We repaint apartment blocks, and I want to stop hanging people off the roof to do it. I need a painting robot that hangs on wire ropes from our roof outriggers, climbs the facade and sprays the wall as it goes, with one operator on a radio remote. Nobody rides on it, and the ground below is fenced off. The riggers stock 8 mm rope. Buildings need 60 m of travel, and the robot also has to carry the supply lines hanging from it, about 60 kg at full height. We'd build 20 a year.

It should coat a strip at least 1.7 m wide in one pass at 8 m/min or better, and leave at least 120 microns of wet water-based paint. The pump stays on the ground and can reach 210 bar. Site power is 380 V three-phase on a 16 A plug, and we can draw 3.9 kW. Paint mist mustn't drift onto parked cars. It has to keep itself level, and stay on the wall in a 5 m/s wind. If the power goes, it must stay where it is until someone brings it down safely.

It travels on a small truck, and the crew roll it to the foot of the wall. So keep it within 3.5 m long, 1.4 m high and 0.75 m out from the wall, and under 400 kg without the hanging lines. It lives outdoors, so the electrics need IP54. The painters must be able to get at everything inside with ordinary hand tools. Our shop does sheet metal, welding, machining and assembly, and we have regular suppliers for castings, mouldings, extrusions, printed parts, gears, springs, heat treatment, coatings and circuit boards, plus the usual industrial catalogues.

**Design reasoning**

**1. What hangs on the ropes**

The mass limit is 400 kg; I aim for 340 kg. With 60 kg of cable and hose, 400 kg hangs, or 3.9 kN. The lines enter right of the middle: 35 kg at 495 mm and 25 kg at 1,033 mm. With ropes 2,262 mm apart they add (35 × 495 + 25 × 1,033) / 2,262 = 19 kg to the right rope's half. That rope carries about 220 kg, or 2.2 kN, besides its own tail, and sizes both hoists. The other load case is a snag, when a hoist pulls as hard as its motor can.

**2. Two ropes, one at each end**

A single central rope is simpler to rig, but nothing would stop the cabinet rolling. Its hoist would need 400 × 9.81 × 0.08 = 314 N m on a 160 mm sheave. Two ropes control roll and roughly halve the load.

The hoists sit outside the end walls, above the end fans. The fans stand out farther, so the hoists add no length and the inside stays free for spraying. The right hoist is the left one turned half round, so one set of parts serves both. The loaded ropes, cable and hose all hang 355 mm from the frame's wall side, 5 mm outside the plane to which the centre of mass must be trimmed. The hanging weight then doesn't tip the wheels off the wall.

**3. Climbing 60 m without storing rope**

A drum of the same size would need 60 / (π × 0.16) = 119 turns, about 0.95 m of drum in one layer. More layers would change the speed and upset the levelling. I use traction sheaves, and the tail hangs free.

- **Grip:** the rope wraps three quarters of a turn in a 26° V groove. Two 450 N springs act 82 and 108 mm from the lever's pivot and the roller 45 mm from it, so the roller presses with 450 × (82 + 108) / 45 = 1.9 kN. At a friction of 0.1 the grip is about 7 kN, three times the load.
- **Torque:** the right sheave needs 220 × 9.81 × 0.08 = 173 N m. The motor gives 5 N m; through 25:1 worm and 70:20 spur gears at 74% efficiency, that is 324 N m.
- **Speed:** 1,700 rpm / 87.5 × π × 0.16 m = 9.8 m/min.
- **Gearbox:** a load switch stops the hoist at 2.7 kN. The gearbox then carries 2,700 × 0.08 / 3.5 = 62 N m of its 110 N m, before spur losses. At 1.5 times rated torque it would see about 139 N m, so it relies on that switch.
- **Structure:** at 1.5 times rated torque the rope pull is 6.1 kN. Two 10 mm dowels hang the hoist on its plate. The one nearer the rope takes 71%: 0.71 × 6,100 / 78.5 = 55 MPa in shear.
- **Bearings:** the shaft runs in two 6205s. The gear wheel is bolted to the sheave's hub by eight M8 screws, so the shaft carries no torque.

The spur gears run in a sealed oil case. Rope and sheave sit in a separate open case that drains rain and grit. With the rope out, the guide slides out sideways on its inspection cover after two screws.

**4. Stopping and staying put**

Each motor has a spring-applied 10 N m brake; the load puts at most 173 / 87.5 = 2 N m on it. With the power off, a hand lever frees the brake and centrifugal shoes limit the descent to 12 m/min. An overspeed lock above each hoist has its own bolts, so it still holds if the hoist below fails.

At the top, a striker meets a limit switch, and 50 mm later a final switch. An inclinometer trims the two hoists. A separate tilt switch opens the safety circuit at 3° and 6°.

**5. An even coat with no moving carriage**

One traversing gun with a 320 mm step would have to cross 1.9 m in about 2 s at full descent speed, and reverse each time. Six fixed guns at 320 mm pitch need no carriage.

Tips with a 70° fan stand 325 mm from the wall. Each fan is turned 12° so that it passes its neighbour. It is then 2 × 325 × tan 35° × cos 12° = 445 mm wide and laps by 28%. Six pitches give 1.92 m of full coat once the next strips lap the edges; one pass alone gives about 1.8 m.

The tips pass about 3.4 L/min at 70 bar: 3.4 / (1.92 × 9.8) = 180 microns sprayed. A regulator on board holds 70 bar, because 60 m of height alone changes the paint pressure by several bar.

**6. Keeping the mist in and the wheels on**

An aluminium shroud surrounds the guns, and EPDM skirts stop 10 mm short of the wet wall. Two fans draw the mist through filters and out at the front. The shroud's floor is a welded sump with a 30 mm dam, which holds 24 L of drips and rinsing water.

Two 300 mm end fans blow away from the wall and so push the cabinet onto it. If two thirds of the 390 W on each shaft reaches the air, the thrust is about 30 N each. The outriggers also hold the ropes slightly nearer the wall than the hoists.

**7. Frame, skins and what 20 a year allows**

No part justifies a mould or press tool at this volume.

- **Frame:** S235 tube, mainly 40 × 40 × 2 mm, sawn, drilled in jigs, MIG welded and powder coated. Hoist plates are 7.94 mm. Where M8 and M12 bolts enter a tube, tapped inserts are welded through it; M5 screws enter the tubes by rivet nuts.
- **Skins, doors and control box:** 1.52 mm DC01, laser cut; doors and box are also folded. Louvred panels are turret punched.
- **Shroud:** 1.9 mm 5052, folded and TIG welded. Its wide screw holes take up weld distortion.
- **Hoist cases and covers:** 6061 milled from plate. The cover's bearing seat, gearbox bore and dowel holes are cut in one set-up.
- **Sheave, gears, roller and rope guide:** 42CrMo4, hardened where they wear.
- **Wall wheels:** nylon, turned, on stainless sleeves.
- **Bought:** motors, gearboxes, rope locks, fans, guns, valves, filters, casters, sensors and switchgear.

**8. Cable and hose**

Mesh grips take the hanging weight at the floor. From there each line loops unloaded to its connector on the sill. Inside, leads enter the control box through split frames, so they keep their plugs. The inverters sit outside the box and the braking resistors on the exhaust ducts, which keeps their heat out of it.

**9. Assembly and service**

1. Weld and coat the frame, then set the rivet nuts.
2. Fit floor, casters and roof.
3. Fit end walls, wall wheels and end fans.
4. Build each hoist on the bench; bolt on the rope lock, then the hoist, and slide in the guide.
5. Fit the compressor. Slide in the welded shroud with its guns from the wall side.
6. Add filters, skirts, exhaust fans, paint block, valves, inverters and control box; lay the cables and hoses.
7. Hang the four doors and close the two lower panels, which thumb screws hold.
8. Test with water. Reeve the ropes and set the strikers on site.

**10. Check against the brief**

- **Size: met.** 3,172 mm over the fan handles; 1,264 mm from caster tread to aerial tip, with the mesh grips unscrewed, since they hang lower than the casters; about 660 mm from the wall with the front casters swung out.
- **Mass: met** at the 340 kg estimate; weigh the first unit.
- **Rolling to the wall: met,** on four casters rated 200 kg each.
- **Travel and hanging load: met,** 60 m, as the sheaves store no rope, and 60 kg, with which the right hoist needs 173 of its 324 N m.
- **Speed: met,** 9.8 m/min against 8.
- **Strip: to be tested.** About 1.8 m of full coat is only 6% over 1.7 m, and assumes that the fans thin out just where they lap. If it falls short, the end guns need larger tips; they can't move outward, as their fans pass the shroud's sides by only about 25 mm.
- **Rope and remote: met.** Groove, guide and lock suit 8 mm rope, and a radio receiver takes the remote's commands.
- **Wet film: to be tested.** If 80% stays on the wall, 145 microns at full speed; a slower descent lays more.
- **Wind: missed by the end fans alone.** At 5 m/s, 2 m² of cabinet sees about 36 N. The fans give about 60 N, and the spray pushes back with about 8 N, so the total is enough. But the fans push near the floor. About the lower wheels they give 60 × 0.117 = 7 N m, against 36 × 0.385 + 8 × 0.506 = 18 N m from wind and spray. The ropes' pull toward the wall is weakest on a long rope. So trim weights, which the model lacks, must bring the centre of mass 5 mm nearer the wall than the ropes: 340 × 9.81 × 0.005 = 17 N m, enough with the fans' 7 to hold the upper wheels on. About those, the lower wheels keep 60 × 0.653 − 36 × 0.385 − 8 × 0.264 − 17 = 6 N m. Either margin is gone with the centre of mass 6 / (340 × 9.81) = 2 mm off, so make the weights adjustable and set them on the hanging cabinet. In the sump, 0.15 m nearer the wall than the ropes, 4 kg of drips would use that up, and 20% of the 21 L sprayed on a 60 m strip is 4 L. So its outlet must drain into a can hung in the ropes' plane; empty both after each strip. Test it on a long rope, also with drips in the sump.
- **Mist and levelling: to be tested.**
- **Power: met.** Hoists 2,250 W (900 W each at 80% efficiency), end fans 1,000, exhaust fans 220, compressor 180 and controls 100 make 3.75 kW of the 3.9. Lifting 400 kg takes only 400 × 9.81 × 9.8 / 60 / 0.74 = 866 W of the motors' 1,800, so the real draw is lower. Evenly spread, 3.75 kW is about 6 A a phase before power factor, on a 16 A plug.
- **Paint pressure: to be tested.** The bought paint fittings and guns are rated 250 bar or more, and the hoses are ordered for 250 bar too; the manifold needs a proof test.
- **IP54: to be tested** on the control box. The cabinet itself is vented, so all bought electrics outside the box, with compressor, pilot valves, lamps and sensors, are ordered for IP54 or better.
- **Holding in a power failure: met for height,** by brakes of 10 N m against 2; **missed on the wall in wind,** because the end fans stop too. On 60 m of rope, with cable and hose lying on the ground, the wind can push it out by 36 / (340 × 9.81) × 60 = 0.65 m. Tag lines to the ground, not drawn so far, must hold it until a generator runs.
- **Bringing it down without power: missed.** The release levers are on the two motors, so someone must reach the robot itself and keep it level by hand. A generator for the full 3.75 kW must stand by on the ground and feed the supply cable, so that the operator lowers the robot by radio and its motors keep it level; try this, with the safety relay reset from the remote. A torn cable leaves only the levers, so inspect it before each climb, and add a brake release that works from the ground.
- **Access: met** on the ground, through doors, panels and inspection covers, and from the open wall side for guns and filters. A jammed rope means lifting off a heavy gear unit, so take its motor off first, by four screws; two people can then lift the rest.
- **20 a year: met,** with no dedicated moulds or press tools.

Weak spots that stay open: there is one rope a side and no second safety rope, so the fenced ground is essential. If one parts, the other side must catch all 400 kg: work out that shock on hoist, lock and outrigger, prove it by a drop test, and fence the whole swing. If it can't hold, add safety ropes. A worn rope grips less; a grip test must set when it is scrapped. The guns sit at least 750 mm above the ground, and about 440 mm below the strikers when the hoists stop, so the foot and top of each wall need hand painting, which the buyer has still to agree to. The outriggers must hold the strikers as high above the wall's edge as the top skirt allows, so that a roller on a pole reaches the rest from behind a guard rail. Moving to the next strip means shifting the roof rigging by hand.

**11. What comes next**

The model that follows has none of these changes yet.

1. Try the descent on a generator, settle the parted rope, and add the tag lines and ground release. All hold up release.
2. Balance the first cabinet with trim weights, hang the can under its sump, try it in wind and run the other open tests, with the manifold's proof test before any painting. All this holds up release too.
3. Settle rope wear before release as well, and the wall's foot and top before the first job.

design.py (build123d, millimetres) builds the pieces and their assembly, and ends with product, the parts list, where each made piece names the folder of its shop programs. Its other words: bodies: what moves as one, the first standing still; joins: how the copies of a body hold; joints: a tree, each at 0 in the pose drawn; stops: copies that meet at the end of a range; couples: gears, screws, belts and cables; springs: their two ends; cables: drawn only; order: each copy with the way it comes from, and how far; show: about six seconds of the product at work; stands: false if it is held, hung or bolted down; mounted: what a wall, door or bench holds; slings: cloth or cord fast to two bodies; carries: the load of its use; yearly: how many are made in a year; spec: the ratings, loads, sizes and flows of such a product; drives: what moves each axis; tools: tool points with their payload. Part 1 of 5:

FILE: design.py
"""Facade painting robot: a steel cabinet that climbs two wire ropes and sprays the wall behind it.

x points away from the wall, y along it, z up. Places count from the frame's underside, on its wall side.
"""
import math

from build123d import *


SIDES = (-1, 1)  # left, right
PX, NX, PY, NY, PZ, NZ = (1, 0, 0), (-1, 0, 0), (0, 1, 0), (0, -1, 0), (0, 0, 1), (0, 0, -1)
CUT = Mode.SUBTRACT
CLEAR = {3: 3.4, 4: 4.5, 5: 5.5, 6: 6.6, 8: 9, 10: 11, 12: 13.5}  # clearance holes, ISO 273
G14, G38, PIPE_PITCH, G34, G34_PITCH = 13.157, 16.662, 1.337, 26.441, 1.814  # G1/4, G3/8 and G3/4, ISO 228

# Sheet gauges
SKIN, ALU, CHASSIS_T, BRACKET_T, STRIP_T, PLATE_T, PAD_T = 1.52, 1.9, 2.28, 3.04, 4.76, 7.94, 12.7
SEAL_T, GASKET_SQUEEZE = 3, 1

# Rigging. The ropes give 60 m of travel; only their top 4 m are drawn, without the weights on their tails
HANG, ROPE_TOP, TRAVEL, ROPE_D = 900, 3200, 60000, 8
ROPE_X = 355  # ropes, cable and hose hang here; trim weights bring the centre of mass 5 nearer the wall, so that all four wheels stay on it
STRIKER_D, STRIKER_T, STRIKER_HUB, STRIKER_H, STRIKER_HOLE, SOCKET_D = 120, 6, 32, 26, 11, 16

# Frame of welded tube
LENGTH, DEPTH, HEIGHT = 2196, 580, 916
TUBE, FLAT_TUBE, TUBE_WALL, TUBE_R = 40, 20, 2, 4
END, INNER = LENGTH / 2, LENGTH / 2 - TUBE
POST_Y, REAR_X, FRONT_X, LOW_Z, TOP_Z = END - TUBE / 2, TUBE / 2, DEPTH - TUBE / 2, TUBE / 2, HEIGHT - TUBE / 2
MID_Z, MIDDLE = 360, HEIGHT / 2
BAY, BAY_Y = INNER - TUBE / 2, (INNER + TUBE / 2) / 2
SKIN_SCREWS_Y = [380 * (k - 2.5) for k in range(6)]
CROSS_Y, CROSS_SCREWS_X = (460, 612), (360, 528)
BEARERS_Y = [s * y for y in CROSS_Y for s in SIDES]
EYE_X, EYE_Y = (72, 508), 1074
LAMP_Y, LAMP_HOLE, SIGNAL_Y, SIGNAL_HOLE, LEAD_HOLE, FAN_LEAD_HOLE = -630, 22, 490, 13, 12, 14
RIVET_NUT_D, RIVET_NUT_L, WELD_NUT_HOLE = 7, 11, 12.5  # M5 rivet nuts, M10 weld nuts DIN 929
INSERT_D, INSERT_DEEP = {8: 14, 12: 20}, {8: 22, 12: 30}  # tapped inserts through the tubes, so that M8 and M12 bolts need no nut
EARTH_Y, FLOOR_EARTH, STUD_FOOT, LUG_T, LUG_L = 20, (470, -250), 2, 1, 22

# End walls, floor and roof
SEAM_Z, PLATE_Z = 497, 476
UPPER_SCREWS = [(x, z) for x in (95, FRONT_X) for z in (550, 830)]
LOWER_SCREWS = [(95, 487), (FRONT_X, 60), (FRONT_X, 420)]
GROMMET_X, GROMMET_Z, GROMMET_HOLE, FAN_LEAD_X = 505, {-1: 452, 1: 600}, 36, 448
DRAIN, DRAIN_SIZE, INTAKE, INTAKE_D = (333, -795), (58, 96), (434, 197), 96
FLOOR_WEEPS, FLOOR_WEEP_D, WALL_WEEP, WALL_WEEP_D = [(393, -967), (528, 761)], 20, (448, 49), 9
VENTS_AT, VENT_L, VENT_W, VENT_PITCH, VENT_ROWS = (370, 242), 100, 8, 23, 6  # behind the end fans
INLET_AT, INLET_HOLE, ANCHOR_W, SUPPLY_D, UNION_D = 505, 42, 60, 25, 24
POWER_IN, PAINT_IN, PAINT_OUT = INLETS = (INLET_AT, 263), (INLET_AT, 818), (INLET_AT, 930)
HANGER_W, HANGER_HOLE = 50, 30
HANGERS = [(ROPE_X, CROSS_Y[0] + (FLAT_TUBE + HANGER_W) / 2), (ROPE_X, INNER - HANGER_W / 2)]  # of cable and hose
STOPS_AT, STOP_HOLE = {-1: (215, 640), 1: (500, 835)}, 22  # a stop button beside each hoist, clear of its inspection cover
WIND_AT, CAMERA_AT, AERIAL_AT, SENSOR_PITCH = (505, 204), (470, 32), (140, -1068), 36
ROOF_LEADS = [(427, 128), (470, -1020)]

# Doors and lower panels
DOOR_W, DOOR_H, DOOR_D, DOOR_Z, DOOR_GAP = 514, 508, 20, 619, 2
HINGE_IN, HINGE_DEEP, HINGE_Z, HINGE_PITCH, HINGE_WEB = 11, 7, (440, 798), 44, 4
HINGE_POST = (BAY - DOOR_GAP) / 2 - DOOR_W + HINGE_IN
LATCH_Y, LATCH_Z, LATCH_BARREL, LATCH_SCREWS = 62, 630, 20, (-50, -100)
CAM_W, CAM_L, CAM_T, CAM_SQUARE, CAM_DEEP = 22, 56, STRIP_T, 8, DOOR_D + FLAT_TUBE
DOOR_OPEN, STAY_OUT, STAY_X, STAY_DOWN, STAY_W, STAY_T = 95, 200, 550, 18, 20, 1.5  # a strap from the header stops each leaf
LEAVES = [(s * BAY_Y, hand) for s in SIDES for hand in SIDES]  # the meeting edge, and the side of it
HINGES_Y = [y + hand * (DOOR_GAP / 2 + DOOR_W - HINGE_IN) for y, hand in LEAVES]
STAYS_Y = [y - hand * STAY_OUT for y, (_, hand) in zip(HINGES_Y, LEAVES)]
PANEL_W, PANEL_H, PANEL_D, PANEL_Z = BAY - 4, 318, 15, 202
PANEL_SCREWS_Y, PANEL_SCREWS_Z, STRIP_W, STRIP_L = BAY / 2 - 18, 123, 30, 280
LOUVRE_L, LOUVRE_W, LOUVRE_H, LOUVRE_PITCH, LOUVRE_ROWS, LOUVRE_Z = 100, 20, 10, 33, 7, 197
LOUVRE_COLUMNS = (-392, -270, 270, 392)
EXHAUST_Z, COLLAR_D, COLLAR_H = 184, 220, 20

# Wheels
CASTER_PAD, CASTER_PITCH, CASTER_H, CASTER_D, CASTER_TRAIL = 110, 72, 158, 130, 38
CASTERS_X = (80, DEPTH - CASTER_PAD / 2)  # the rear ones swing clear of the wall
CASTER_SWING = (37, 30, -40, 48)
WHEEL_D, WHEEL_W, WHEEL_Z, WHEEL_OUT, WHEEL_BORE = 100, 60, (73, 843), 23, 20
SLEEVE_FLANGE, SLEEVE_BORE, WHEEL_FLOAT = 34, 12.5, 1.6

# End fans
BLOWER_D, BLOWER_L, BLOWER_X, BLOWER_Y, BLOWER_Z = 346, 368, 124, 1365, 190
BLOWER_FEET_X, BLOWER_FOOT_W, BLOWER_FOOT_T = (155, 360), 24, 3  # the ropes' tails pass 27 or more from the feet

# Hoist, about the sheave's axis: x along the end wall, y up, z out from the wall
SHEAVE_Z, SHEAVE_R, ROPE_W = 684, 80, 33
CASE_X, CASE_Y, CASE_R, CASE_H, GEAR_CASE_H = (-165, 110), (-185, 150), 16, 48, 38
COVER_AT = CASE_H + GEAR_CASE_H
CASE_WALL, CASE_FLOOR, GEAR_FLOOR, GEAR_ROOF, CASE_FILLET, ROPE_FILLET, BOSS_D = 12, 12, 10, 18, 12, 10, 76
HOIST_BOLTS = [(x, y) for x in (CASE_X[0] + CASE_R, CASE_X[1] - CASE_R) for y in (CASE_Y[0] + CASE_R, CASE_Y[1] - CASE_R)]
COVER_SCREWS = [(x, y) for x in (CASE_X[0] + 6, CASE_X[1] - 6) for y in (-140, 80)]  # they keep the gear case shut on its oil
CASE_SCREWS = [(x, y) for x in (CASE_X[0] + 6, CASE_X[1] - 6) for y in (-110, 116)]  # they hold the shut gear case, with the sheave, on the hoist case
DOWELS, DOWEL_D, DOWEL_L = [(CASE_X[0] + 6, 50), (CASE_X[1] - 6, -80)], 6, 20
SEAT_DOWELS, SEAT_DOWEL_D, SEAT_GAP = [(-149, -60), (86, -60)], 10, 2  # the hoist hangs on them, bare metal against its plate
COVER_RIM, COVER_T, BULGE_D, SEAT_W = 12, 22, 190, 124
BEARING_D, BEARING_BORE, BEARING_W, BEARING_AT, BEARING_RELIEF, END_FLOAT = 52, 25, 15, (5, 88), 44, 0.3  # 6205-2RS
SHAFT_D, SHAFT_COLLAR = 28, 33
SHEAVE_D, SHEAVE_W, SHEAVE_HUB, SHEAVE_HUB_H, GROOVE_ANGLE, GROOVE_ROOT = 164, 22, 70, 16, 26, 146
HUB_SCREWS, HUB_CIRCLE, HUB_DEEP = 8, 52, 21  # M8, grade 12.9: their friction alone carries 680 N m
LIP_SEAL_D, LIP_SEAL_W, OIL_LEVEL, OIL_DRAIN_X, BREATHER_X, OIL_W = 85, 8, -55, 55, 5, 24  # seal DIN 3760; 0.6 L of gear oil
RING_BORE, RING_CORD, RING_GROOVE_W, RING_GROOVE_H = 68, 3, 4, 2.3  # O-ring under the gearbox, squeezed by 23% in a groove that it fills to 76%
BONDED_T = 1  # bonded seals under the gearbox's screws and the control box's nuts
LIGHT_HOLES, LIGHT_D, LIGHT_R = 6, 24, 54
MODULE, GEAR_TEETH, PINION_TEETH, GEAR_W, PINION_W, BACKLASH, WORM_RATIO = 2.5, 70, 20, 24, 26, 0.1, 25
PINION_BORE, PINION_KEY, RECESS_D, RECESS_H = 20, 6, 40, 6.5
SHEAVE_AT = ROPE_W - SHEAVE_W / 2
GEAR_AT = SHEAVE_AT + SHEAVE_W + SHEAVE_HUB_H
PINION_AT, PINION_Y = GEAR_AT - 1, -MODULE * (GEAR_TEETH + PINION_TEETH) / 2
GEARBOX_PITCH, GEARBOX_SPIGOT, WORM_X, WORM_W, MOTOR_Y, MOTOR_PITCH = 84, 60, -50, 195, -12, 128
ROLLER_D, ROLLER_W, ROLLER_TREAD, ROLLER_SEAT, ROLLER_LIP, STUD_D, STUD_HEAD = 44, 10, 6, 28, 24, 12, 16  # on a 6001-2RS bearing
ROLLER_Y = SHEAVE_R + ROPE_D / 2 + ROLLER_D / 2
PIVOT, LEVER_STOP, PIN_D, PIN_L, LEVER_BORE = (-45, 112), (76, 70), 12, 55, 18  # both pins stand in the case and in the gear case
LEVER_W, LEVER_R, LEVER_SLOT, LEVER_DROP = 26, 14, (47, 12), 3.75  # the roller follows a rope that is worn to 6.9
TOE_R = 10  # the lever's lead-in for the rope's tip, where it leaves the keeper
SPRINGS_X, SPRING_Y, SPRING_D, SPRING_WIRE, SPRING_COILS, SPRING_FREE = (37, 63), 96, 22, 3.5, 10, 76
SPRING_X, SPRING_L, SPRING_PITCH, SPRING_SEAT, LEVER_AT = sum(SPRINGS_X) / 2, CASE_Y[1] - SPRING_Y, 66, 3, ROPE_W - LEVER_W / 2
KEEPER_R, KEEPER_ARC, KEEPER_AT, KEEPER_SPACER, LUG_R, LUG_D, LUG_ANGLES = (86, 96), (180, 407), 29, 14, 100, 18, (215, 305, 30)
GUIDE_X, GUIDE_Y, GUIDE_H, GUIDE_STEP, GUIDE_PLAY = (CASE_X[0], -38), (2, 94), 29, (-86, 44), 0.2  # the guide slides in through the case's side
INSPECTION_AT, INSPECTION, INSPECTION_PITCH, GUIDE_PITCH = (CASE_X[0], sum(GUIDE_Y) / 2, CASE_FLOOR + GUIDE_H / 2), (136, 42), 114, 56  # the cover that carries the guide
CHANNEL_X, CHANNEL_W, CHANNEL_Z, CHANNEL_RISE, CHANNEL_MOUTH = -48, 12.7, 5, 17, 80  # the tail bends no tighter than on the sheave
FINGER_X, FINGER_R, FINGER_T, RIM_ROOM = -14, 74, 3.5, SHEAVE_D + 4
EXIT_X, TAIL_W, TAIL_HOLE, TAIL_SEAT, TAIL_BORE, TAIL_RIB = CHANNEL_X - SHEAVE_R, 20, 19, 15, 14, -112
DRAINS_X, DRAIN_Z, DRAIN_CUTTER, DRAIN_DEEP = (-78, -14), (14, 22), 50, 17  # two slots in the case's underside
BUSH_D, BUSH_BORE, BUSH_TUBE, BUSH_FLANGE, BUSH_H = 20, 10, 16, 28, 6
LOCK_Y, LOCK, LOCK_FOOT, LOCK_PITCH = 158, (90, 70, 56), (140, 32, 10), 116  # behind the motor
LOCK_BOLTS = [(s * LOCK_PITCH / 2 - SHEAVE_R, LOCK_Y + 14) for s in SIDES]
SWITCHES_X, SWITCH_W, SWITCH_PITCH = [s * 30 - SHEAVE_R for s in SIDES], 72, 44
# Either switch opens in its first 3 mm, and the hoist runs on for 41. Both bodies stand 30 over the roof, so that a striker meets nothing else
SWITCH_TOP, FINAL_TRAVEL, SWITCH_LEAD = 114, 60, 50
LIMIT_TRAVEL = SWITCH_LEAD + FINAL_TRAVEL
SWITCH_H, FINAL_H = SWITCH_TOP + LIMIT_TRAVEL, SWITCH_TOP + FINAL_TRAVEL

# Shroud and what it carries
BACK_X, SHROUD_Y, SHROUD_Z, SHROUD_LIP = 400, 1030, TUBE + 5, 41
SHROUD_H, DRY_X = HEIGHT - 2 * SHROUD_Z, BACK_X + ALU
CHEEK_SCREWS_Z, BACK_SCREWS_Y, LIP_HOLE, BACK_HOLE = (-290, 0, 290), (-900, -230, 230, 900), 12, 8  # wide holes take up what the welds draw
HOLDER_W, HOLDER_H, HOLDER_T, HOLDER_IN, SKIRT_W = 40, 10, 2, 28, 16  # the skirts pass 10 clear of the wet wall
SKIRT_LONG, SKIRT_SHORT = 2 * (POST_Y - HOLDER_IN), HEIGHT - 2 * (LOW_Z + HOLDER_IN)
DAM_X, DAM_H, OUTLET_HOLE = 4, 30, 27  # the shroud's whole floor is a sump of 24 L
FILTER_Z, FILTER_L, FILTER_H, FILTER_T, FILTER_WINDOW, EAR_HOLE, EAR = 208, 500, 250, 48, (440, 200), 22, 34
FILTER_SEAL, FILTER_SQUEEZE = 6, 2
FILTER_DEEP = FILTER_T + FILTER_SEAL - FILTER_SQUEEZE
DUCT_L, DUCT_H, DUCT_D, FAN_D, FAN_PITCH = 480, 260, 90, 204, 170
# Six tips of 0.38 at 70 bar pass 3.4 L/min. At 9.8 m/min that is 180 um, of which 145 stay on the wall; slower gives a thicker coat
GUNS, GUN_PITCH, GUN_SCREWS, GUN_AXIS, NEEDLE_LIFT = 6, 320, 22, 19, 3
FAN_CANT = 12  # each fan is turned about its gun's axis, and passes 66 from the next; they are 445 wide on the wall, and lap by 28%
GUNS_Y = [GUN_PITCH * (k - (GUNS - 1) / 2) for k in range(GUNS)]
RAIL_X, RAIL_Z, RAIL_L, RAIL_W, RAIL_T, BRACKETS_Y = 345, 548, 1680, 40, 12, (-2 * GUN_PITCH, 0, 2 * GUN_PITCH)
BRACKET_W, BRACKET_H, BRACKET_L, BRACKET_PITCH, BRACKET_DROP = 60, 62, 78, 32, 45
MANIFOLD_AT, MANIFOLD, PORT_PITCH, GALLERY_Y, GALLERY_D, OUTLET_D, PORT_DEEP = (792, 730), (190, 50, 40), 26, 5, 11.8, 11.5, 13
PORTS_X = [PORT_PITCH * (k - (GUNS - 1) / 2) for k in range(GUNS)]
MANIFOLD_SCREWS, INLET_X, INLET_D, NIPPLE_HOLE = [(s * 82, -16) for s in SIDES], PAINT_IN[1] - MANIFOLD_AT[0], 15.5, 22
VALVES_AT, VALVE_PITCH, VALVE_SCREWS, AIR_HOLE = (240, 670), 16, [(s * 62, 0) for s in SIDES], 12
VALVES_X = [VALVE_PITCH * (k - (GUNS - 1) / 2) for k in range(GUNS)]
COMPRESSOR_AT, COMPRESSOR_FEET = (472, -40), (76, 290)
INVERTERS_AT, INVERTER, INVERTER_PITCH = [(-800, 680), (395, 680)], (140, 190, 110), (110, 206)  # in the open bay, each on its own heat sink
RADIO_AT, RADIO, RADIO_PITCH = (95, 750), (90, 120, 50), 110
TILT_AT, TILT, TILT_PITCH = (-620, 720), (50, 60, 30), 70
SHROUD_EARTH = (60, 420)
RESISTOR_X, RESISTOR_PITCH, RESISTOR_L = -175, 146, 124  # on the ducts, whose air takes their heat outside
CLINCH_HOLE, STANDOFF_HOLE = {4: 5.4, 5: 6.4, 6: 8.7}, 4.2

# Control box, about the middle of its back: x to the right, y up, z toward the doors
BOX_AT, BOX_W, BOX_H, BOX_D, LID_D, LID_PLAY = (-270, 610), 460, 400, 108, 14, 5
BOX_STUDS, BOX_SCREWS, STANDOFF_H, CHASSIS = [(a * 213, b * 150) for a in SIDES for b in SIDES], [(a * 180, b * 172) for a in SIDES for b in SIDES], 10, (400, 372)
TAB, LID_SCREW_IN, LID_SPACER_D = 24, 15, 10
BOX_EARTH, LID_EARTH = (-60, 60), (130, 0)
LID_SCREWS = [(a * (BOX_W / 2 - LID_SCREW_IN), b * (BOX_H / 2 - LID_SCREW_IN)) for a in SIDES for b in SIDES]
CHASSIS_Z = STANDOFF_H + CHASSIS_T
DINS, DIN_IN, DIN_H = [(-66, 85, 258), (0, -85, 390)], 7, 7.5  # 35 mm rail, EN 60715: middle and length
BOARD_AT, BOARD, BOARD_PITCH, BOARD_UP, BOARD_HOLE = (131, 85), (130, 90, 1.6), (120, 80), 8, 3.2
BOARD_SUPPLY_X, BOARD_BUS_X = -42, 10
# Switchgear: x, rail, width, height, depth
GEAR = {"supply": (-162, 0, 40, 90, 74), "brakes": (-118.5, 0, 45, 76, 72), "relay": (-72.5, 0, 45, 96, 74), "plc": (-13, 0, 72, 90, 62), "level": (36, 0, 24, 90, 58),
        "dry": (-159, 1, 45, 76, 72), "fans": (-113.5, 1, 45, 76, 72), "second": (-68, 1, 45, 76, 72), "main": (-22.5, 1, 45, 76, 72), "branch": (27.5, 1, 54, 80, 68),
        "breaker": (100, 1, 90, 80, 68), "terminals": (163.5, 1, 36, 60, 52)}
# Split entry frames, on the cut-out of a 24-pole connector: x, and the lower or upper wall
ENTRIES, ENTRY, ENTRY_WINDOW, ENTRY_PITCH, ENTRY_Z = {"load": (-120, -1), "supply": (124, -1), "control": (-72, 1), "signal": (129, 1)}, (147, 58, 17), (112, 40), (130, 32), 52
# The leads of each frame: device, x, z, diameter, and the level at which the lead runs along the bay
LEADS = {
    "load": {"compressor": ("dry", -168, 60, 8, 322), "left exhaust": ("dry", -150, 44, 6, 372), "right exhaust": ("dry", -150, 60, 6, 334), "left fan": ("fans", -114, 46, 8, MID_Z),
             "right fan": ("fans", -114, 60, 8, 346), "left mains": ("second", -76, 44, 9, 346), "right mains": ("second", -76, 60, 9, 360)},
    "supply": {"power": ("terminals", 163, 44, 16, 295), "frame earth": ("terminals", 177, 44, 5, 374), "floor earth": ("terminals", 149, 44, 5, 308),
               "shroud earth": ("terminals", 149, 56, 5, 374)},
    "control": {"left brake": ("brakes", -118, 44, 6, 855), "left stop": ("relay", -90, 44, 5, 862), "left limits": ("relay", -78, 44, 7, 869), "tilt": ("relay", -66, 44, 5, 876),
                "left torque off and direction": ("relay", -54, 44, 6, 883), "left bus": ("plc", -40, 44, 5, 890),
                "right brake": ("brakes", -118, 60, 6, 897), "right stop": ("relay", -90, 60, 5, 890), "right limits": ("relay", -78, 60, 7, 883), "right torque off and direction": ("relay", -66, 60, 6, 876),
                "radio stop and recovery": ("relay", -54, 60, 6, 869), "right bus": ("plc", -40, 60, 5, 862), "radio": ("plc", -26, 60, 6, 855)},
    "signal": {"lamp": ("board", 84, 44, 4, TOP_Z), "signal": ("board", 97, 44, 4, TOP_Z), "valves": ("board", 127, 44, 6, 862), "wind": ("board", 161, 44, 5, 849), "pressure": ("board", 176, 44, 5, 843)},
}


# ---------------------------------------------------------------- sketches and features that several pieces share
def outline(points, plane=Plane.XY):
    with BuildSketch(plane) as sketch:
        Polygon(*points, align=None)
    return sketch.sketch


def turned(*points):
    """A body of revolution about z through (radius, z) corners."""
    revolve(outline(points, Plane.XZ), Axis.Z)


def rod(d, start, way, length, mode=Mode.ADD):
    add(Solid.make_cylinder(d / 2, length, Plane(start, z_dir=way)), mode=mode)


def bore(d, starts, way, depth):
    add([Solid.make_cylinder(d / 2, depth, Plane(start, z_dir=way)) for start in starts], mode=CUT)


def block(x, y, z, r=0, mode=Mode.ADD):
    """A block between two x, two y and two z, its edges along z rounded by r."""
    with BuildSketch(Plane.XY.offset(z[0])) as sketch:
        with Locations((sum(x) / 2, sum(y) / 2)):
            RectangleRounded(x[1] - x[0], y[1] - y[0], r) if r else Rectangle(x[1] - x[0], y[1] - y[0])
    extrude(sketch.sketch, z[1] - z[0], mode=mode)


def hexagon(across, z, height, mode=Mode.ADD):
    with BuildSketch(Plane.XY.offset(z)) as sketch:
        RegularPolygon(across / 2, 6, major_radius=False)
    extrude(sketch.sketch, height, mode=mode)


def pierce(d, points):
    with Locations(*points):
        Circle(d / 2, mode=CUT)


def grid(w, h, at=(0, 0)):
    return [(at[0] + a * w / 2, at[1] + b * h / 2) for a in SIDES for b in SIDES]


def about(half):
    return (-half, half)


def folded(points, t, plane=Plane.XZ):
    """The section of a sheet folded along these mid-line corners, with an inside radius of one thickness."""
    with BuildSketch(plane) as sketch:
        with BuildLine():
            FilletPolyline(*points, radius=1.5 * t)
        trace(line_width=t)
    return sketch.sketch


def flange(start, end, height, t, down=False):
    """Folds a flange on the edge from start to end of a sheet that lies to its left; it stands 2 t beyond the edge."""
    edge, lift = Vector(*end) - Vector(*start), -1 if down else 1
    plane = Plane((*start, t * down), x_dir=edge.cross(Vector(PZ)), z_dir=-edge * lift)
    with BuildSketch(plane) as section:
        with Locations((0, 2 * t)):
            Circle(2 * t)
            Circle(t, mode=CUT)
        Rectangle(2 * t, 2 * t, align=Align.MIN, mode=Mode.INTERSECT)
        with Locations((t, 2 * t)):
            Rectangle(t, height - 2 * t, align=Align.MIN)
    extrude(section.sketch, edge.length, dir=edge.normalized())


def pan(w, h, depth, t):
    """A sheet with four flanges, w by h outside, with a relief at each corner."""
    x, y, relief = w / 2 - 2 * t, h / 2 - 2 * t, t / 2
    block(about(x), about(y - relief), (0, t))
    block(about(x - relief), about(y), (0, t))
    for start, end in (((relief - x, -y), (x - relief, -y)), ((x, relief - y), (x, y - relief)), ((x - relief, y), (relief - x, y)), ((-x, y - relief), (-x, relief - y))):
        flange(start, end, depth, t)


def tube(axis, length, w=TUBE, h=TUBE):
    """Hollow section about the origin; w lies along the axis that follows its own."""
    with BuildSketch({"X": Plane.YZ, "Y": Plane.ZX, "Z": Plane.XY}[axis]) as section:
        RectangleRounded(w, h, TUBE_R)
        RectangleRounded(w - 2 * TUBE_WALL, h - 2 * TUBE_WALL, TUBE_R - TUBE_WALL, mode=CUT)
    extrude(section.sketch, length / 2, both=True)


def teeth(count):
    """Outline of an involute spur wheel of 20 degrees, with a tooth on +x."""
    pitch, alpha = MODULE * count / 2, math.radians(20)
    base, root, tip = pitch * math.cos(alpha), pitch - 1.25 * MODULE, pitch + MODULE
    involute = lambda a: math.tan(a) - a
    half = lambda r: (math.pi * MODULE / 2 - BACKLASH) / (2 * pitch) + involute(alpha) - involute(math.acos(min(base / r, 1)))
    polar = lambda r, a: (r * math.cos(a), r * math.sin(a))
    radii = [max(base, root) + (tip - max(base, root)) * k / 5 for k in range(6)]
    edges, step = [], 2 * math.pi / count
    for a in (k * step for k in range(count)):
        edges += [Edge.make_spline([polar(r, a + s * half(r)) for r in radii]) for s in SIDES]
        edges += [Edge.make_line(polar(root, a + s * half(base)), polar(base, a + s * half(base))) for s in SIDES if base > root]
        edges.append(Edge.make_three_point_arc(polar(tip, a - half(tip)), polar(tip, a), polar(tip, a + half(tip))))
        edges.append(Edge.make_three_point_arc(polar(root, a + half(root)), polar(root, a + step / 2), polar(root, a + step - half(root))))
    return Face(Wire.combine(edges)[0])


def ring_of(count, d):
    return [(d / 2 * math.cos(math.tau * k / count), d / 2 * math.sin(math.tau * k / count)) for k in range(count)]


def bore_chamfers(d, length, c=0.5):
    revolve(outline([(0, 0), (d / 2 + c, 0), (d / 2, c), (d / 2, length - c), (d / 2 + c, length), (0, length)], Plane.XZ), Axis.Z, mode=CUT)


# ---------------------------------------------------------------- frame: S235 tube, MIG welded
HALF = TUBE / 2


def make_front_post():
    with BuildPart() as post:
        tube("Z", HEIGHT)
        bore(RIVET_NUT_D, [(0, -HALF, z - MIDDLE) for x, z in UPPER_SCREWS + LOWER_SCREWS if x == FRONT_X], PY, TUBE_WALL)
        bore(RIVET_NUT_D, [(0, HALF, z + s * HINGE_PITCH / 2 - MIDDLE) for z in HINGE_Z for s in SIDES], NY, TUBE_WALL)
    return post.part


def make_rear_post():
    with BuildPart() as post:
        tube("Z", HEIGHT)
        bore(INSERT_D[12], [(0, -HALF, z - MIDDLE) for z in WHEEL_Z], PY, TUBE)
        bore(RIVET_NUT_D, [(-HALF, 0, z) for z in CHEEK_SCREWS_Z], PX, TUBE_WALL)
    return post.part


def make_mullion():
    with BuildPart() as post:
        tube("Z", HEIGHT - 2 * TUBE)
        for side in SIDES:
            bore(RIVET_NUT_D, [(0, side * HALF, z + s * HINGE_PITCH / 2 - MIDDLE) for z in HINGE_Z for s in SIDES], (0, -side, 0), TUBE_WALL)
    return post.part


def make_rear_rail():
    with BuildPart() as rail:
        tube("Y", 2 * INNER)
        bore(RIVET_NUT_D, [(0, y, -HALF) for y in SKIN_SCREWS_Y], PZ, TUBE_WALL)
        bore(RIVET_NUT_D, [(-HALF, y, 0) for y in SKIN_SCREWS_Y], PX, TUBE_WALL)
    return rail.part


def make_sill():
    with BuildPart() as rail:
        tube("Y", 2 * INNER)
        bore(RIVET_NUT_D, [(0, y, -HALF) for y in SKIN_SCREWS_Y], PZ, TUBE_WALL)
    return rail.part


def make_header():
    with BuildPart() as rail:
        tube("Y", 2 * INNER)
        bore(RIVET_NUT_D, [(0, y, HALF) for y in SKIN_SCREWS_Y], NZ, TUBE_WALL)
        bore(RIVET_NUT_D, [(STAY_X - FRONT_X, y, -HALF) for y in STAYS_Y], PZ, TUBE_WALL)
        bore(LAMP_HOLE, [(HALF, LAMP_Y, 0)], NX, TUBE_WALL)
        bore(SIGNAL_HOLE, [(HALF, SIGNAL_Y, 0)], NX, TUBE_WALL)
        bore(LEAD_HOLE, [(-HALF, y, 0) for y in (LAMP_Y, SIGNAL_Y)], PX, TUBE_WALL)
    return rail.part


def make_end_rail():
    with BuildPart() as rail:
        tube("X", DEPTH - 2 * TUBE)
        bore(INSERT_D[8], [(x - DEPTH / 2, -HALF, 0) for x in BLOWER_FEET_X], PY, TUBE)
        bore(FAN_LEAD_HOLE, [(FAN_LEAD_X - DEPTH / 2, -HALF, 0)], PY, TUBE)
    return rail.part


def make_lifting_rail():
    with BuildPart() as rail:
        tube("X", DEPTH - 2 * TUBE)
        bore(INSERT_D[12], [(x - DEPTH / 2, POST_Y - EYE_Y, HALF) for x in EYE_X], NZ, TUBE)
    return rail.part


def make_floor_bearer():
    with BuildPart() as rail:
        tube("X", DEPTH - 2 * TUBE, FLAT_TUBE, TUBE)
        bore(RIVET_NUT_D, [(x - DEPTH / 2, 0, -HALF) for x in CROSS_SCREWS_X], PZ, TUBE_WALL)
    return rail.part


def make_bulkhead_rail():
    with BuildPart() as rail:
        tube("Y", 2 * INNER, TUBE, FLAT_TUBE)
        bore(RIVET_NUT_D, [(-FLAT_TUBE / 2, y, 0) for y in BACK_SCREWS_Y], PX, TUBE_WALL)
    return rail.part


def make_door_rail():
    with BuildPart() as rail:
        tube("Y", BAY, TUBE, FLAT_TUBE)
    return rail.part


LATCH_POST_L = HEIGHT - TUBE - MID_Z - HALF


def make_latch_post():
    with BuildPart() as post:
        tube("Z", LATCH_POST_L, FLAT_TUBE, TUBE)
    return post.part


def tapped_insert(bolt):
    with BuildPart() as insert:
        rod(INSERT_D[bolt], (0, 0, 0), NZ, TUBE)
        Hole(bolt / 2, INSERT_DEEP[bolt])
    return insert.part


def make_large_insert():
    return tapped_insert(12)


def make_small_insert():
    return tapped_insert(8)


def make_anchor_plate():
    """Welded to the sill. Supply inlet or union seats on it through a wide hole in the floor."""
    with BuildPart() as plate:
        with BuildSketch() as shape:
            with Locations((-ANCHOR_W / 2, 0)):
                Rectangle(ANCHOR_W / 2 + DEPTH - TUBE - INLET_AT, ANCHOR_W, align=(Align.MIN, Align.CENTER))
            fillet(shape.vertices().group_by(Axis.X)[0], 10)
            Circle((SUPPLY_D + 0.5) / 2, mode=CUT)
        extrude(amount=PLATE_T)
    return plate.part


def make_hanger_plate():
    """Welded to a tube of the floor; the grip of cable or hose screws into it."""
    with BuildPart() as plate:
        block(about(HANGER_W / 2), about(HANGER_W / 2), (0, PAD_T), 2)
        with Locations((0, 0, PAD_T)):
            Hole(12 / 2)
    return plate.part


def on_wall(side, points):
    """Places on a hoist, in the cabinet's x and z. The right hoist is the left one turned half round."""
    return [(ROPE_X - side * (SHEAVE_R + x), SHEAVE_Z + y) for x, y in points]


SEAT_HOLE = SEAT_DOWEL_D + 0.1


def hoist_plate(side):
    rim, web = 72, 28
    window_top = SHEAVE_Z + PIVOT[1] - PIN_D  # the plate backs both of the lever's pins, so that neither can walk out of the case
    bolts, (pilot, slot) = sorted({x for x, z in on_wall(side, HOIST_BOLTS)}), on_wall(side, SEAT_DOWELS)
    with BuildPart() as plate:
        with BuildSketch():
            with Locations((TUBE, PLATE_Z)):
                Rectangle(DEPTH - 2 * TUBE, HEIGHT - TUBE - PLATE_Z, align=Align.MIN)
            with Locations((bolts[0] + web, PLATE_Z + rim)):
                RectangleRounded(bolts[1] - bolts[0] - 2 * web, window_top - PLATE_Z - rim, 20, align=Align.MIN, mode=CUT)
            pierce(WELD_NUT_HOLE, on_wall(side, HOIST_BOLTS + LOCK_BOLTS))
            with Locations(slot):
                SlotCenterToCenter(3, SEAT_HOLE + 0.2, mode=CUT)
            pierce(GROMMET_HOLE + 12, [STOPS_AT[side]] + [(GROMMET_X, GROMMET_Z[side])] * (side > 0))
        extrude(amount=PLATE_T)
        bore(SEAT_HOLE, [(*pilot, PLATE_T)], NZ, PLATE_T)
        bore(5, [(x, z, PLATE_T) for x, z in UPPER_SCREWS + LOWER_SCREWS if x != FRONT_X], NZ, PLATE_T)
    return plate.part


def make_left_hoist_plate():
    return hoist_plate(-1)


def make_right_hoist_plate():
    return hoist_plate(1)


def make_caster_pad():
    with BuildPart() as pad:
        block(about(CASTER_PAD / 2), about(CASTER_PAD / 2), (0, PAD_T), TUBE_R)
        with Locations(Plane.XY.offset(PAD_T)), GridLocations(CASTER_PITCH, CASTER_PITCH, 2, 2):
            Hole(10 / 2)
    return pad.part


STRIP_HOLE = BAY / 2 - PANEL_SCREWS_Y


def make_panel_strip():
    with BuildPart() as strip:
        block((0, STRIP_W), about(STRIP_L / 2), (0, PLATE_T))
        with Locations(*[(STRIP_HOLE, s * PANEL_SCREWS_Z, PLATE_T) for s in SIDES]):
            Hole(6 / 2)
    return strip.part


# ---------------------------------------------------------------- skins
FLOOR_SCREWS = [(x, y) for x in (REAR_X, FRONT_X) for y in SKIN_SCREWS_Y] + [(x, y) for x in CROSS_SCREWS_X for y in BEARERS_Y]
ROOF_SCREWS = [(x, y) for x in (REAR_X, FRONT_X) for y in SKIN_SCREWS_Y]
EYES = [(x, s * EYE_Y) for x in EYE_X for s in SIDES]
SENSOR_SCREWS = [(x, y + s * SENSOR_PITCH / 2) for x, y in (WIND_AT, CAMERA_AT) for s in SIDES]
FEET = [(x, z) for x in BLOWER_FEET_X for z in (LOW_Z, MID_Z)]


def make_floor():
    with BuildPart() as floor:
        with BuildSketch():
            Rectangle(DEPTH, LENGTH, align=(Align.MIN, Align.CENTER))
            with Locations(*[(x + way * CASTER_PAD / 2, s * END) for x, way in zip(CASTERS_X, SIDES) for s in SIDES]):
                RectangleRounded(2 * CASTER_PAD + 10, 2 * CASTER_PAD + 10, 8, mode=CUT)
            with Locations(DRAIN):
                RectangleRounded(*DRAIN_SIZE, 3, mode=CUT)
            pierce(INTAKE_D, [INTAKE])
            pierce(FLOOR_WEEP_D, FLOOR_WEEPS)
            pierce(INLET_HOLE, INLETS)
            pierce(HANGER_HOLE, HANGERS)
            pierce(CLEAR[5] + 0.5, FLOOR_SCREWS + grid(*COMPRESSOR_FEET, COMPRESSOR_AT))
        extrude(amount=SKIN)
    return floor.part


def make_roof():
    with BuildPart() as roof:
        with BuildSketch():
            RectangleRounded(DEPTH, LENGTH + 2 * SKIN, 2, align=(Align.MIN, Align.CENTER))
            pierce(CLEAR[5] + 0.5, ROOF_SCREWS + SENSOR_SCREWS)
            pierce(CLEAR[12] + 0.5, EYES)
            pierce(LEAD_HOLE, ROOF_LEADS + [WIND_AT])
        extrude(amount=SKIN)
    return roof.part


def upper_end_wall(side):
    """Notched round the hoist and the foot of its lock, which seat on the plate behind."""
    (middle, top), = on_wall(side, [(sum(CASE_X) / 2, CASE_Y[1] + SEAT_GAP)])
    with BuildPart() as wall:
        with BuildSketch():
            with Locations((0, SEAM_Z + 1)):
                Rectangle(DEPTH, HEIGHT - SEAM_Z - 1, align=Align.MIN)
            pierce(CLEAR[5] + 0.5, UPPER_SCREWS)
            with Locations((middle, top)):
                RectangleRounded(CASE_X[1] - CASE_X[0] + 2 * SEAT_GAP, HEIGHT / 2, CASE_R + SEAT_GAP, align=(Align.CENTER, Align.MAX), mode=CUT)
            with Locations((ROPE_X, SHEAVE_Z + LOCK_Y + LOCK_FOOT[1] + SEAT_GAP)):
                RectangleRounded(LOCK_FOOT[0] + 2 * SEAT_GAP, 3 * LOCK_FOOT[1], 8, align=(Align.CENTER, Align.MAX), mode=CUT)
            pierce(STOP_HOLE + 0.4, [STOPS_AT[side]])
            pierce(CLEAR[12] + 0.5, [(REAR_X, WHEEL_Z[1])])
            if GROMMET_Z[side] > SEAM_Z:
                pierce(GROMMET_HOLE, [(GROMMET_X, GROMMET_Z[side])])
        extrude(amount=SKIN)
    return wall.part


def lower_end_wall(side):
    with BuildPart() as wall:
        with BuildSketch():
            Rectangle(DEPTH, SEAM_Z - 1, align=Align.MIN)
            pierce(CLEAR[5] + 0.5, LOWER_SCREWS)
            pierce(CLEAR[8] + 1, FEET)
            pierce(WALL_WEEP_D, [WALL_WEEP])
            with Locations(VENTS_AT), GridLocations(0, VENT_PITCH, 1, VENT_ROWS):
                SlotOverall(VENT_L, VENT_W, mode=CUT)
            pierce(CLEAR[12] + 0.5, [(REAR_X, WHEEL_Z[0])])
            if GROMMET_Z[side] < SEAM_Z:
                pierce(GROMMET_HOLE, [(GROMMET_X, GROMMET_Z[side])])
                pierce(FAN_LEAD_HOLE, [(FAN_LEAD_X, MID_Z)])
        extrude(amount=SKIN)
    return wall.part


def make_upper_left_wall():
    return upper_end_wall(-1)


def make_upper_right_wall():
    return upper_end_wall(1)


def make_lower_left_wall():
    return lower_end_wall(-1)


def make_lower_right_wall():
    return lower_end_wall(1)


def door(mirrored):
    """A leaf, its outside down, hinged at +x."""
    free, hinged, top = 2 * SKIN - DOOR_W / 2, DOOR_W / 2, DOOR_H / 2 - 2 * SKIN
    latch = (LATCH_Y - DOOR_GAP / 2 - DOOR_W / 2, LATCH_Z - DOOR_Z)
    with BuildPart() as leaf:
        with BuildSketch():
            Polygon((free, -top), (hinged, -top), (hinged, top), (free, top), align=None)
            pierce(LATCH_BARREL + 0.5, [latch])
            pierce(CLEAR[4], [(latch[0], latch[1] + y) for y in LATCH_SCREWS])
        extrude(amount=SKIN)
        flange((free, top - SKIN / 2), (free, SKIN / 2 - top), DOOR_D, SKIN)
        flange((free + SKIN / 2, -top), (hinged - HINGE_IN - 2, -top), DOOR_D, SKIN)
        flange((hinged - HINGE_IN - 2, top), (free + SKIN / 2, top), DOOR_D, SKIN)
        if mirrored:
            mirror(about=Plane.YZ, mode=Mode.REPLACE)
    return leaf.part


def make_left_door():
    return door(False)


def make_right_door():
    return door(True)


def make_latch_cam():
    with BuildPart() as cam:
        with BuildSketch():
            with Locations(((CAM_L - CAM_W / 2) / 2, 0)):
                SlotOverall(CAM_L + CAM_W / 2, CAM_W)
            Rectangle(CAM_SQUARE + 0.2, CAM_SQUARE + 0.2, mode=CUT)
        extrude(amount=CAM_T)
    return cam.part


LOUVRES = [(x, LOUVRE_Z - PANEL_Z + LOUVRE_PITCH * (k - (LOUVRE_ROWS - 1) / 2)) for x in LOUVRE_COLUMNS for k in range(LOUVRE_ROWS)]
PANEL_HOLE, PANEL_HOLES, COLLAR_BORE = 7, grid(2 * PANEL_SCREWS_Y, 2 * PANEL_SCREWS_Z), COLLAR_D - 2 * BRACKET_T


def louvre_hood():
    with BuildPart() as hood:
        extrude(outline([(-LOUVRE_W / 2, 0), (LOUVRE_W / 2, 0), (-LOUVRE_W / 2, LOUVRE_H)], Plane.YZ), LOUVRE_L / 2, both=True)
        ends = [(-LOUVRE_L / 2, 0), (LOUVRE_L / 2, 0), (LOUVRE_L / 2 - LOUVRE_H, LOUVRE_H), (LOUVRE_H - LOUVRE_L / 2, LOUVRE_H)]
        extrude(outline(ends, Plane.XZ), LOUVRE_W, both=True, mode=Mode.INTERSECT)
    return hood.part


def make_louvre_panel():
    x, y, hood = PANEL_W / 2, PANEL_H / 2 - 2 * SKIN, louvre_hood()
    with BuildPart() as panel:
        with BuildSketch():
            Rectangle(2 * x, 2 * y)
            pierce(COLLAR_BORE, [(0, EXHAUST_Z - PANEL_Z)])
            pierce(PANEL_HOLE, PANEL_HOLES)
        extrude(amount=SKIN)
        flange((-x, -y), (x, -y), PANEL_D, SKIN, down=True)
        flange((x, y), (-x, y), PANEL_D, SKIN, down=True)
        with Locations(*[(*at, SKIN) for at in LOUVRES]):
            add(hood)
        with Locations(*LOUVRES):
            add(hood, mode=CUT)
    return panel.part


def make_collar():
    with BuildPart() as collar:
        Cylinder(COLLAR_D / 2, COLLAR_H, align=(Align.CENTER, Align.CENTER, Align.MIN))
        with Locations((0, 0, COLLAR_H)):
            Hole(COLLAR_BORE / 2)
    return collar.part


# ---------------------------------------------------------------- wall wheels and rigging
SLEEVE_L = WHEEL_OUT + WHEEL_W + WHEEL_FLOAT / 2


def make_wall_wheel():
    r, hub, c = WHEEL_D / 2, WHEEL_BORE / 2, 3
    with BuildPart() as wheel:
        turned((0, 0), (r - c, 0), (r, c), (r, WHEEL_W - c), (r - c, WHEEL_W), (0, WHEEL_W))
        bore_chamfers(2 * hub, WHEEL_W)
    return wheel.part


def make_wheel_sleeve():
    r, step, c = WHEEL_BORE / 2 - 0.15, WHEEL_OUT - WHEEL_FLOAT / 2, 0.5  # the nylon swells in rain
    with BuildPart() as sleeve:
        turned((0, 0), (SLEEVE_FLANGE / 2, 0), (SLEEVE_FLANGE / 2, step - c), (SLEEVE_FLANGE / 2 - c, step), (r, step), (r, SLEEVE_L - c), (r - c, SLEEVE_L), (0, SLEEVE_L))
        rod(SLEEVE_BORE, (0, 0, 0), PZ, SLEEVE_L, CUT)
    return sleeve.part


STRIKER_SCREW_Z = (STRIKER_T + STRIKER_H) / 2


def make_striker():
    """Its floor lies under the end of the rope's socket, so that no push from below can shift it."""
    with BuildPart() as striker:
        turned((0, 0), (STRIKER_D / 2, 0), (STRIKER_D / 2, STRIKER_T), (STRIKER_HUB / 2, STRIKER_T), (STRIKER_HUB / 2, STRIKER_H - 1), (STRIKER_HUB / 2 - 1, STRIKER_H), (0, STRIKER_H))
        rod(STRIKER_HOLE, (0, 0, 0), PZ, STRIKER_H, CUT)
        rod(SOCKET_D + 0.5, (0, 0, STRIKER_T), PZ, STRIKER_H, CUT)
        rod(6, (0, 0, STRIKER_SCREW_Z), PX, STRIKER_HUB, CUT)
    return striker.part


# ---------------------------------------------------------------- hoist
# The case holds sheave and rope, and is open to the weather; the gear case on it is sealed and vented, and holds the spur gears in oil.
# On the cabinet, with the rope out, two screws free the inspection cover: it draws the guide out, and bares groove and roller.
# For a jammed rope or a new roller, the guide's screws and the four case screws are undone, and the shut gear case lifts off with the sheave.
BEARING_TOP = BEARING_AT[0] + BEARING_W
POCKET_X, POCKET_Y = [(a + CASE_WALL, b - CASE_WALL) for a, b in (CASE_X, CASE_Y)]
DOWEL_DEEP, COVER_SCREW_DEEP, SPRING_SCREW_DEEP, SPRING_HOLE_DEEP, SWITCH_SCREW_DEEP, INSPECTION_DEEP = 12, 19, 30, 22, 13, 17
KEEPER_HOLES = [(LUG_R * math.cos(math.radians(a)), LUG_R * math.sin(math.radians(a))) for a in LUG_ANGLES]
SPRING_SCREWS = [SPRING_X + s * SPRING_PITCH / 2 for s in SIDES]
GEARBOX_SCREWS, COUNTERBORE_D, COUNTERBORE_H = grid(GEARBOX_PITCH, GEARBOX_PITCH, (0, PINION_Y)), 15, 9
SWITCH_SCREWS = [x + s * SWITCH_PITCH / 2 for x in SWITCHES_X for s in SIDES]
GEARBOX_SINK, RING_GROOVE_D = COUNTERBORE_H + BONDED_T, RING_BORE + 2 * RING_CORD
# Each port's mouth, the way that it faces, and its wall. The oil is filled through the breather's port, up to the middle of the glass
OIL_PORTS = {"glass": ((CASE_X[1], OIL_LEVEL, OIL_W), PX, CASE_WALL), "drain": ((OIL_DRAIN_X, CASE_Y[0], OIL_W), NY, CASE_WALL), "breather": ((BREATHER_X, CASE_Y[1], OIL_W), PY, GEAR_ROOF)}
INSPECTION_SCREWS, GUIDE_SCREWS = [[INSPECTION_AT[1] + s * pitch / 2 for s in SIDES] for pitch in (INSPECTION_PITCH, GUIDE_PITCH)]
GUIDE_WAY = (GUIDE_Y[0] - GUIDE_PLAY, GUIDE_Y[1] + GUIDE_PLAY)
DRAIN_Y = CASE_Y[0] + DRAIN_DEEP - DRAIN_CUTTER / 2
PIN_DEEP = PIN_L - CASE_H + 0.5


def lead_in_chamfer(part, d, end):
    chamfer(part.edges().filter_by(GeomType.CIRCLE).filter_by(lambda e: abs(e.radius - d / 2) < 0.01).sort_by(Axis.Z)[end], 0.5)


def dowel_slot(dowels, d):
    """The second of two dowels only keeps a piece from turning."""
    (x0, y0), (x1, y1) = dowels
    with BuildSketch() as slot:
        with Locations(dowels[1]):
            SlotCenterToCenter(1.5, d + 0.03, rotation=math.degrees(math.atan2(y1 - y0, x1 - x0)))
    return slot.sketch


def rope_pocket():
    """It opens to the side between two ribs, on which the guide slides; it leaves metal for the tail's bore, and for the spring plate's outer screw."""
    with BuildSketch() as pocket:
        with Locations((POCKET_X[0], POCKET_Y[0])):
            Rectangle(POCKET_X[1] - POCKET_X[0], POCKET_Y[1] - POCKET_Y[0], align=Align.MIN)
        pierce(2 * (CASE_R - 3), HOIST_BOLTS)
        with Locations((TAIL_RIB, 0)):
            Rectangle(-CASE_X[0], -2 * CASE_Y[0], align=(Align.MAX, Align.CENTER), mode=CUT)
        with Locations((0, GUIDE_WAY[0])):
            Rectangle(2 * ROPE_FILLET - CASE_X[0], GUIDE_WAY[1] - GUIDE_WAY[0], align=(Align.MAX, Align.MIN))
        with Locations((SPRINGS_X[1] + SPRING_D / 2 + 2.5, PIVOT[1])):
            Rectangle(CASE_X[1], CASE_Y[1], align=Align.MIN, mode=CUT)
        fillet(pocket.vertices(), ROPE_FILLET)
    return pocket.sketch

def make_hoist_case():
    with BuildPart() as case:
        block(CASE_X, CASE_Y, (0, CASE_H), CASE_R)
        extrude(Plane.XY.offset(CASE_FLOOR) * rope_pocket(), CASE_H - CASE_FLOOR, mode=CUT)
        rod(BOSS_D, (0, 0, CASE_FLOOR), PZ, BEARING_TOP - CASE_FLOOR)
        rod(BEARING_D, (0, 0, BEARING_AT[0]), PZ, BEARING_W, CUT)
        rod(BEARING_RELIEF, (0, 0, BEARING_AT[0] - 2), PZ, 2, CUT)
        lead_in_chamfer(case, BEARING_D, -1)
        bore(PIN_D, [(*at, 0) for at in (PIVOT, LEVER_STOP)], PZ, CASE_FLOOR)
        bore(SEAT_DOWEL_D, [(*at, 0) for at in SEAT_DOWELS], PZ, CASE_FLOOR + 2)
        bore(CLEAR[10], [(*at, 0) for at in HOIST_BOLTS], PZ, CASE_H)
        bore(6, [(*at, 0) for at in KEEPER_HOLES], PZ, CASE_FLOOR)
        bore(6, [(*at, CASE_H) for at in CASE_SCREWS], NZ, COVER_SCREW_DEEP)
        bore(6, [(CASE_X[0], y, INSPECTION_AT[2]) for y in INSPECTION_SCREWS], PX, INSPECTION_DEEP)
        bore(BUSH_D, [(-SHEAVE_R, CASE_Y[1], ROPE_W)], NY, CASE_WALL)
        bore(TAIL_HOLE, [(EXIT_X, CASE_Y[0], TAIL_W)], PY, GUIDE_Y[0] - CASE_Y[0])
        add(Solid.make_cone(TAIL_HOLE / 2, 0, 0.3 * TAIL_HOLE, Plane((EXIT_X, GUIDE_Y[0], TAIL_W), z_dir=PY)), mode=CUT)  # the drill's point
        bore(BUSH_D, [(EXIT_X, CASE_Y[0], TAIL_W)], PY, TAIL_SEAT)
        bore(DRAIN_CUTTER, [(x, DRAIN_Y, DRAIN_Z[0]) for x in DRAINS_X], PZ, DRAIN_Z[1] - DRAIN_Z[0])  # for the rain and grit that the rope brings in
        bore(SPRING_D + 1, [(x, CASE_Y[1], ROPE_W) for x in SPRINGS_X], NY, SPRING_HOLE_DEEP)
        bore(6, [(x, CASE_Y[1], ROPE_W) for x in SPRING_SCREWS], NY, SPRING_SCREW_DEEP)
    return case.part


def gear_pocket():
    with BuildSketch() as pocket:
        with Locations((POCKET_X[0], POCKET_Y[0])):
            Rectangle(POCKET_X[1] - POCKET_X[0], CASE_Y[1] - GEAR_ROOF - POCKET_Y[0], align=Align.MIN)
        pierce(2 * (CASE_R - 3), HOIST_BOLTS)
        fillet(pocket.vertices(), CASE_FILLET)
    return pocket.sketch


def make_gear_case():
    """Its floor is the wall between rope and gears; the cover is bedded on its rim in flange sealant."""
    with BuildPart() as case:
        block(CASE_X, CASE_Y, (0, GEAR_CASE_H), CASE_R)
        extrude(Plane.XY.offset(GEAR_FLOOR) * gear_pocket(), GEAR_CASE_H - GEAR_FLOOR, mode=CUT)
        rod(SHEAVE_HUB + 4, (0, 0, 0), PZ, GEAR_FLOOR, CUT)
        rod(LIP_SEAL_D, (0, 0, GEAR_FLOOR), NZ, LIP_SEAL_W, CUT)
        lead_in_chamfer(case, LIP_SEAL_D, -1)
        rod(RECESS_D, (0, PINION_Y, GEAR_FLOOR), NZ, RECESS_H, CUT)
        rod(PIN_D + 0.03, (*PIVOT, 0), PZ, PIN_DEEP, CUT)
        extrude(dowel_slot((PIVOT, LEVER_STOP), PIN_D), PIN_DEEP, mode=CUT)
        bore(CLEAR[10], [(*at, 0) for at in HOIST_BOLTS], PZ, GEAR_CASE_H)
        bore(CLEAR[6], [(*at, 0) for at in CASE_SCREWS], PZ, GEAR_CASE_H)
        bore(6, [(*at, GEAR_CASE_H) for at in COVER_SCREWS], NZ, COVER_SCREW_DEEP)
        bore(DOWEL_D, [(*at, GEAR_CASE_H) for at in DOWELS], NZ, DOWEL_DEEP + 2)
        bore(5, [(x, CASE_Y[1], SWITCH_W - CASE_H) for x in SWITCH_SCREWS], NY, SWITCH_SCREW_DEEP)
        for mouth, way, wall in OIL_PORTS.values():
            rod(G14, mouth, -Vector(way), wall, CUT)
    return case.part


def cover_bulge():
    with BuildSketch() as bulge:
        Circle(BULGE_D / 2)
        with Locations((0, PINION_Y / 2 - SEAT_W / 4)):
            RectangleRounded(SEAT_W, SEAT_W / 2 - PINION_Y, CASE_FILLET)
        fillet([v for v in bulge.vertices() if abs(math.hypot(v.X, v.Y) - BULGE_D / 2) < 0.01 and v.Y < -1], CASE_FILLET)
    return bulge.sketch


COVER_SEAT = BEARING_AT[1] + BEARING_W + END_FLOAT - COVER_AT
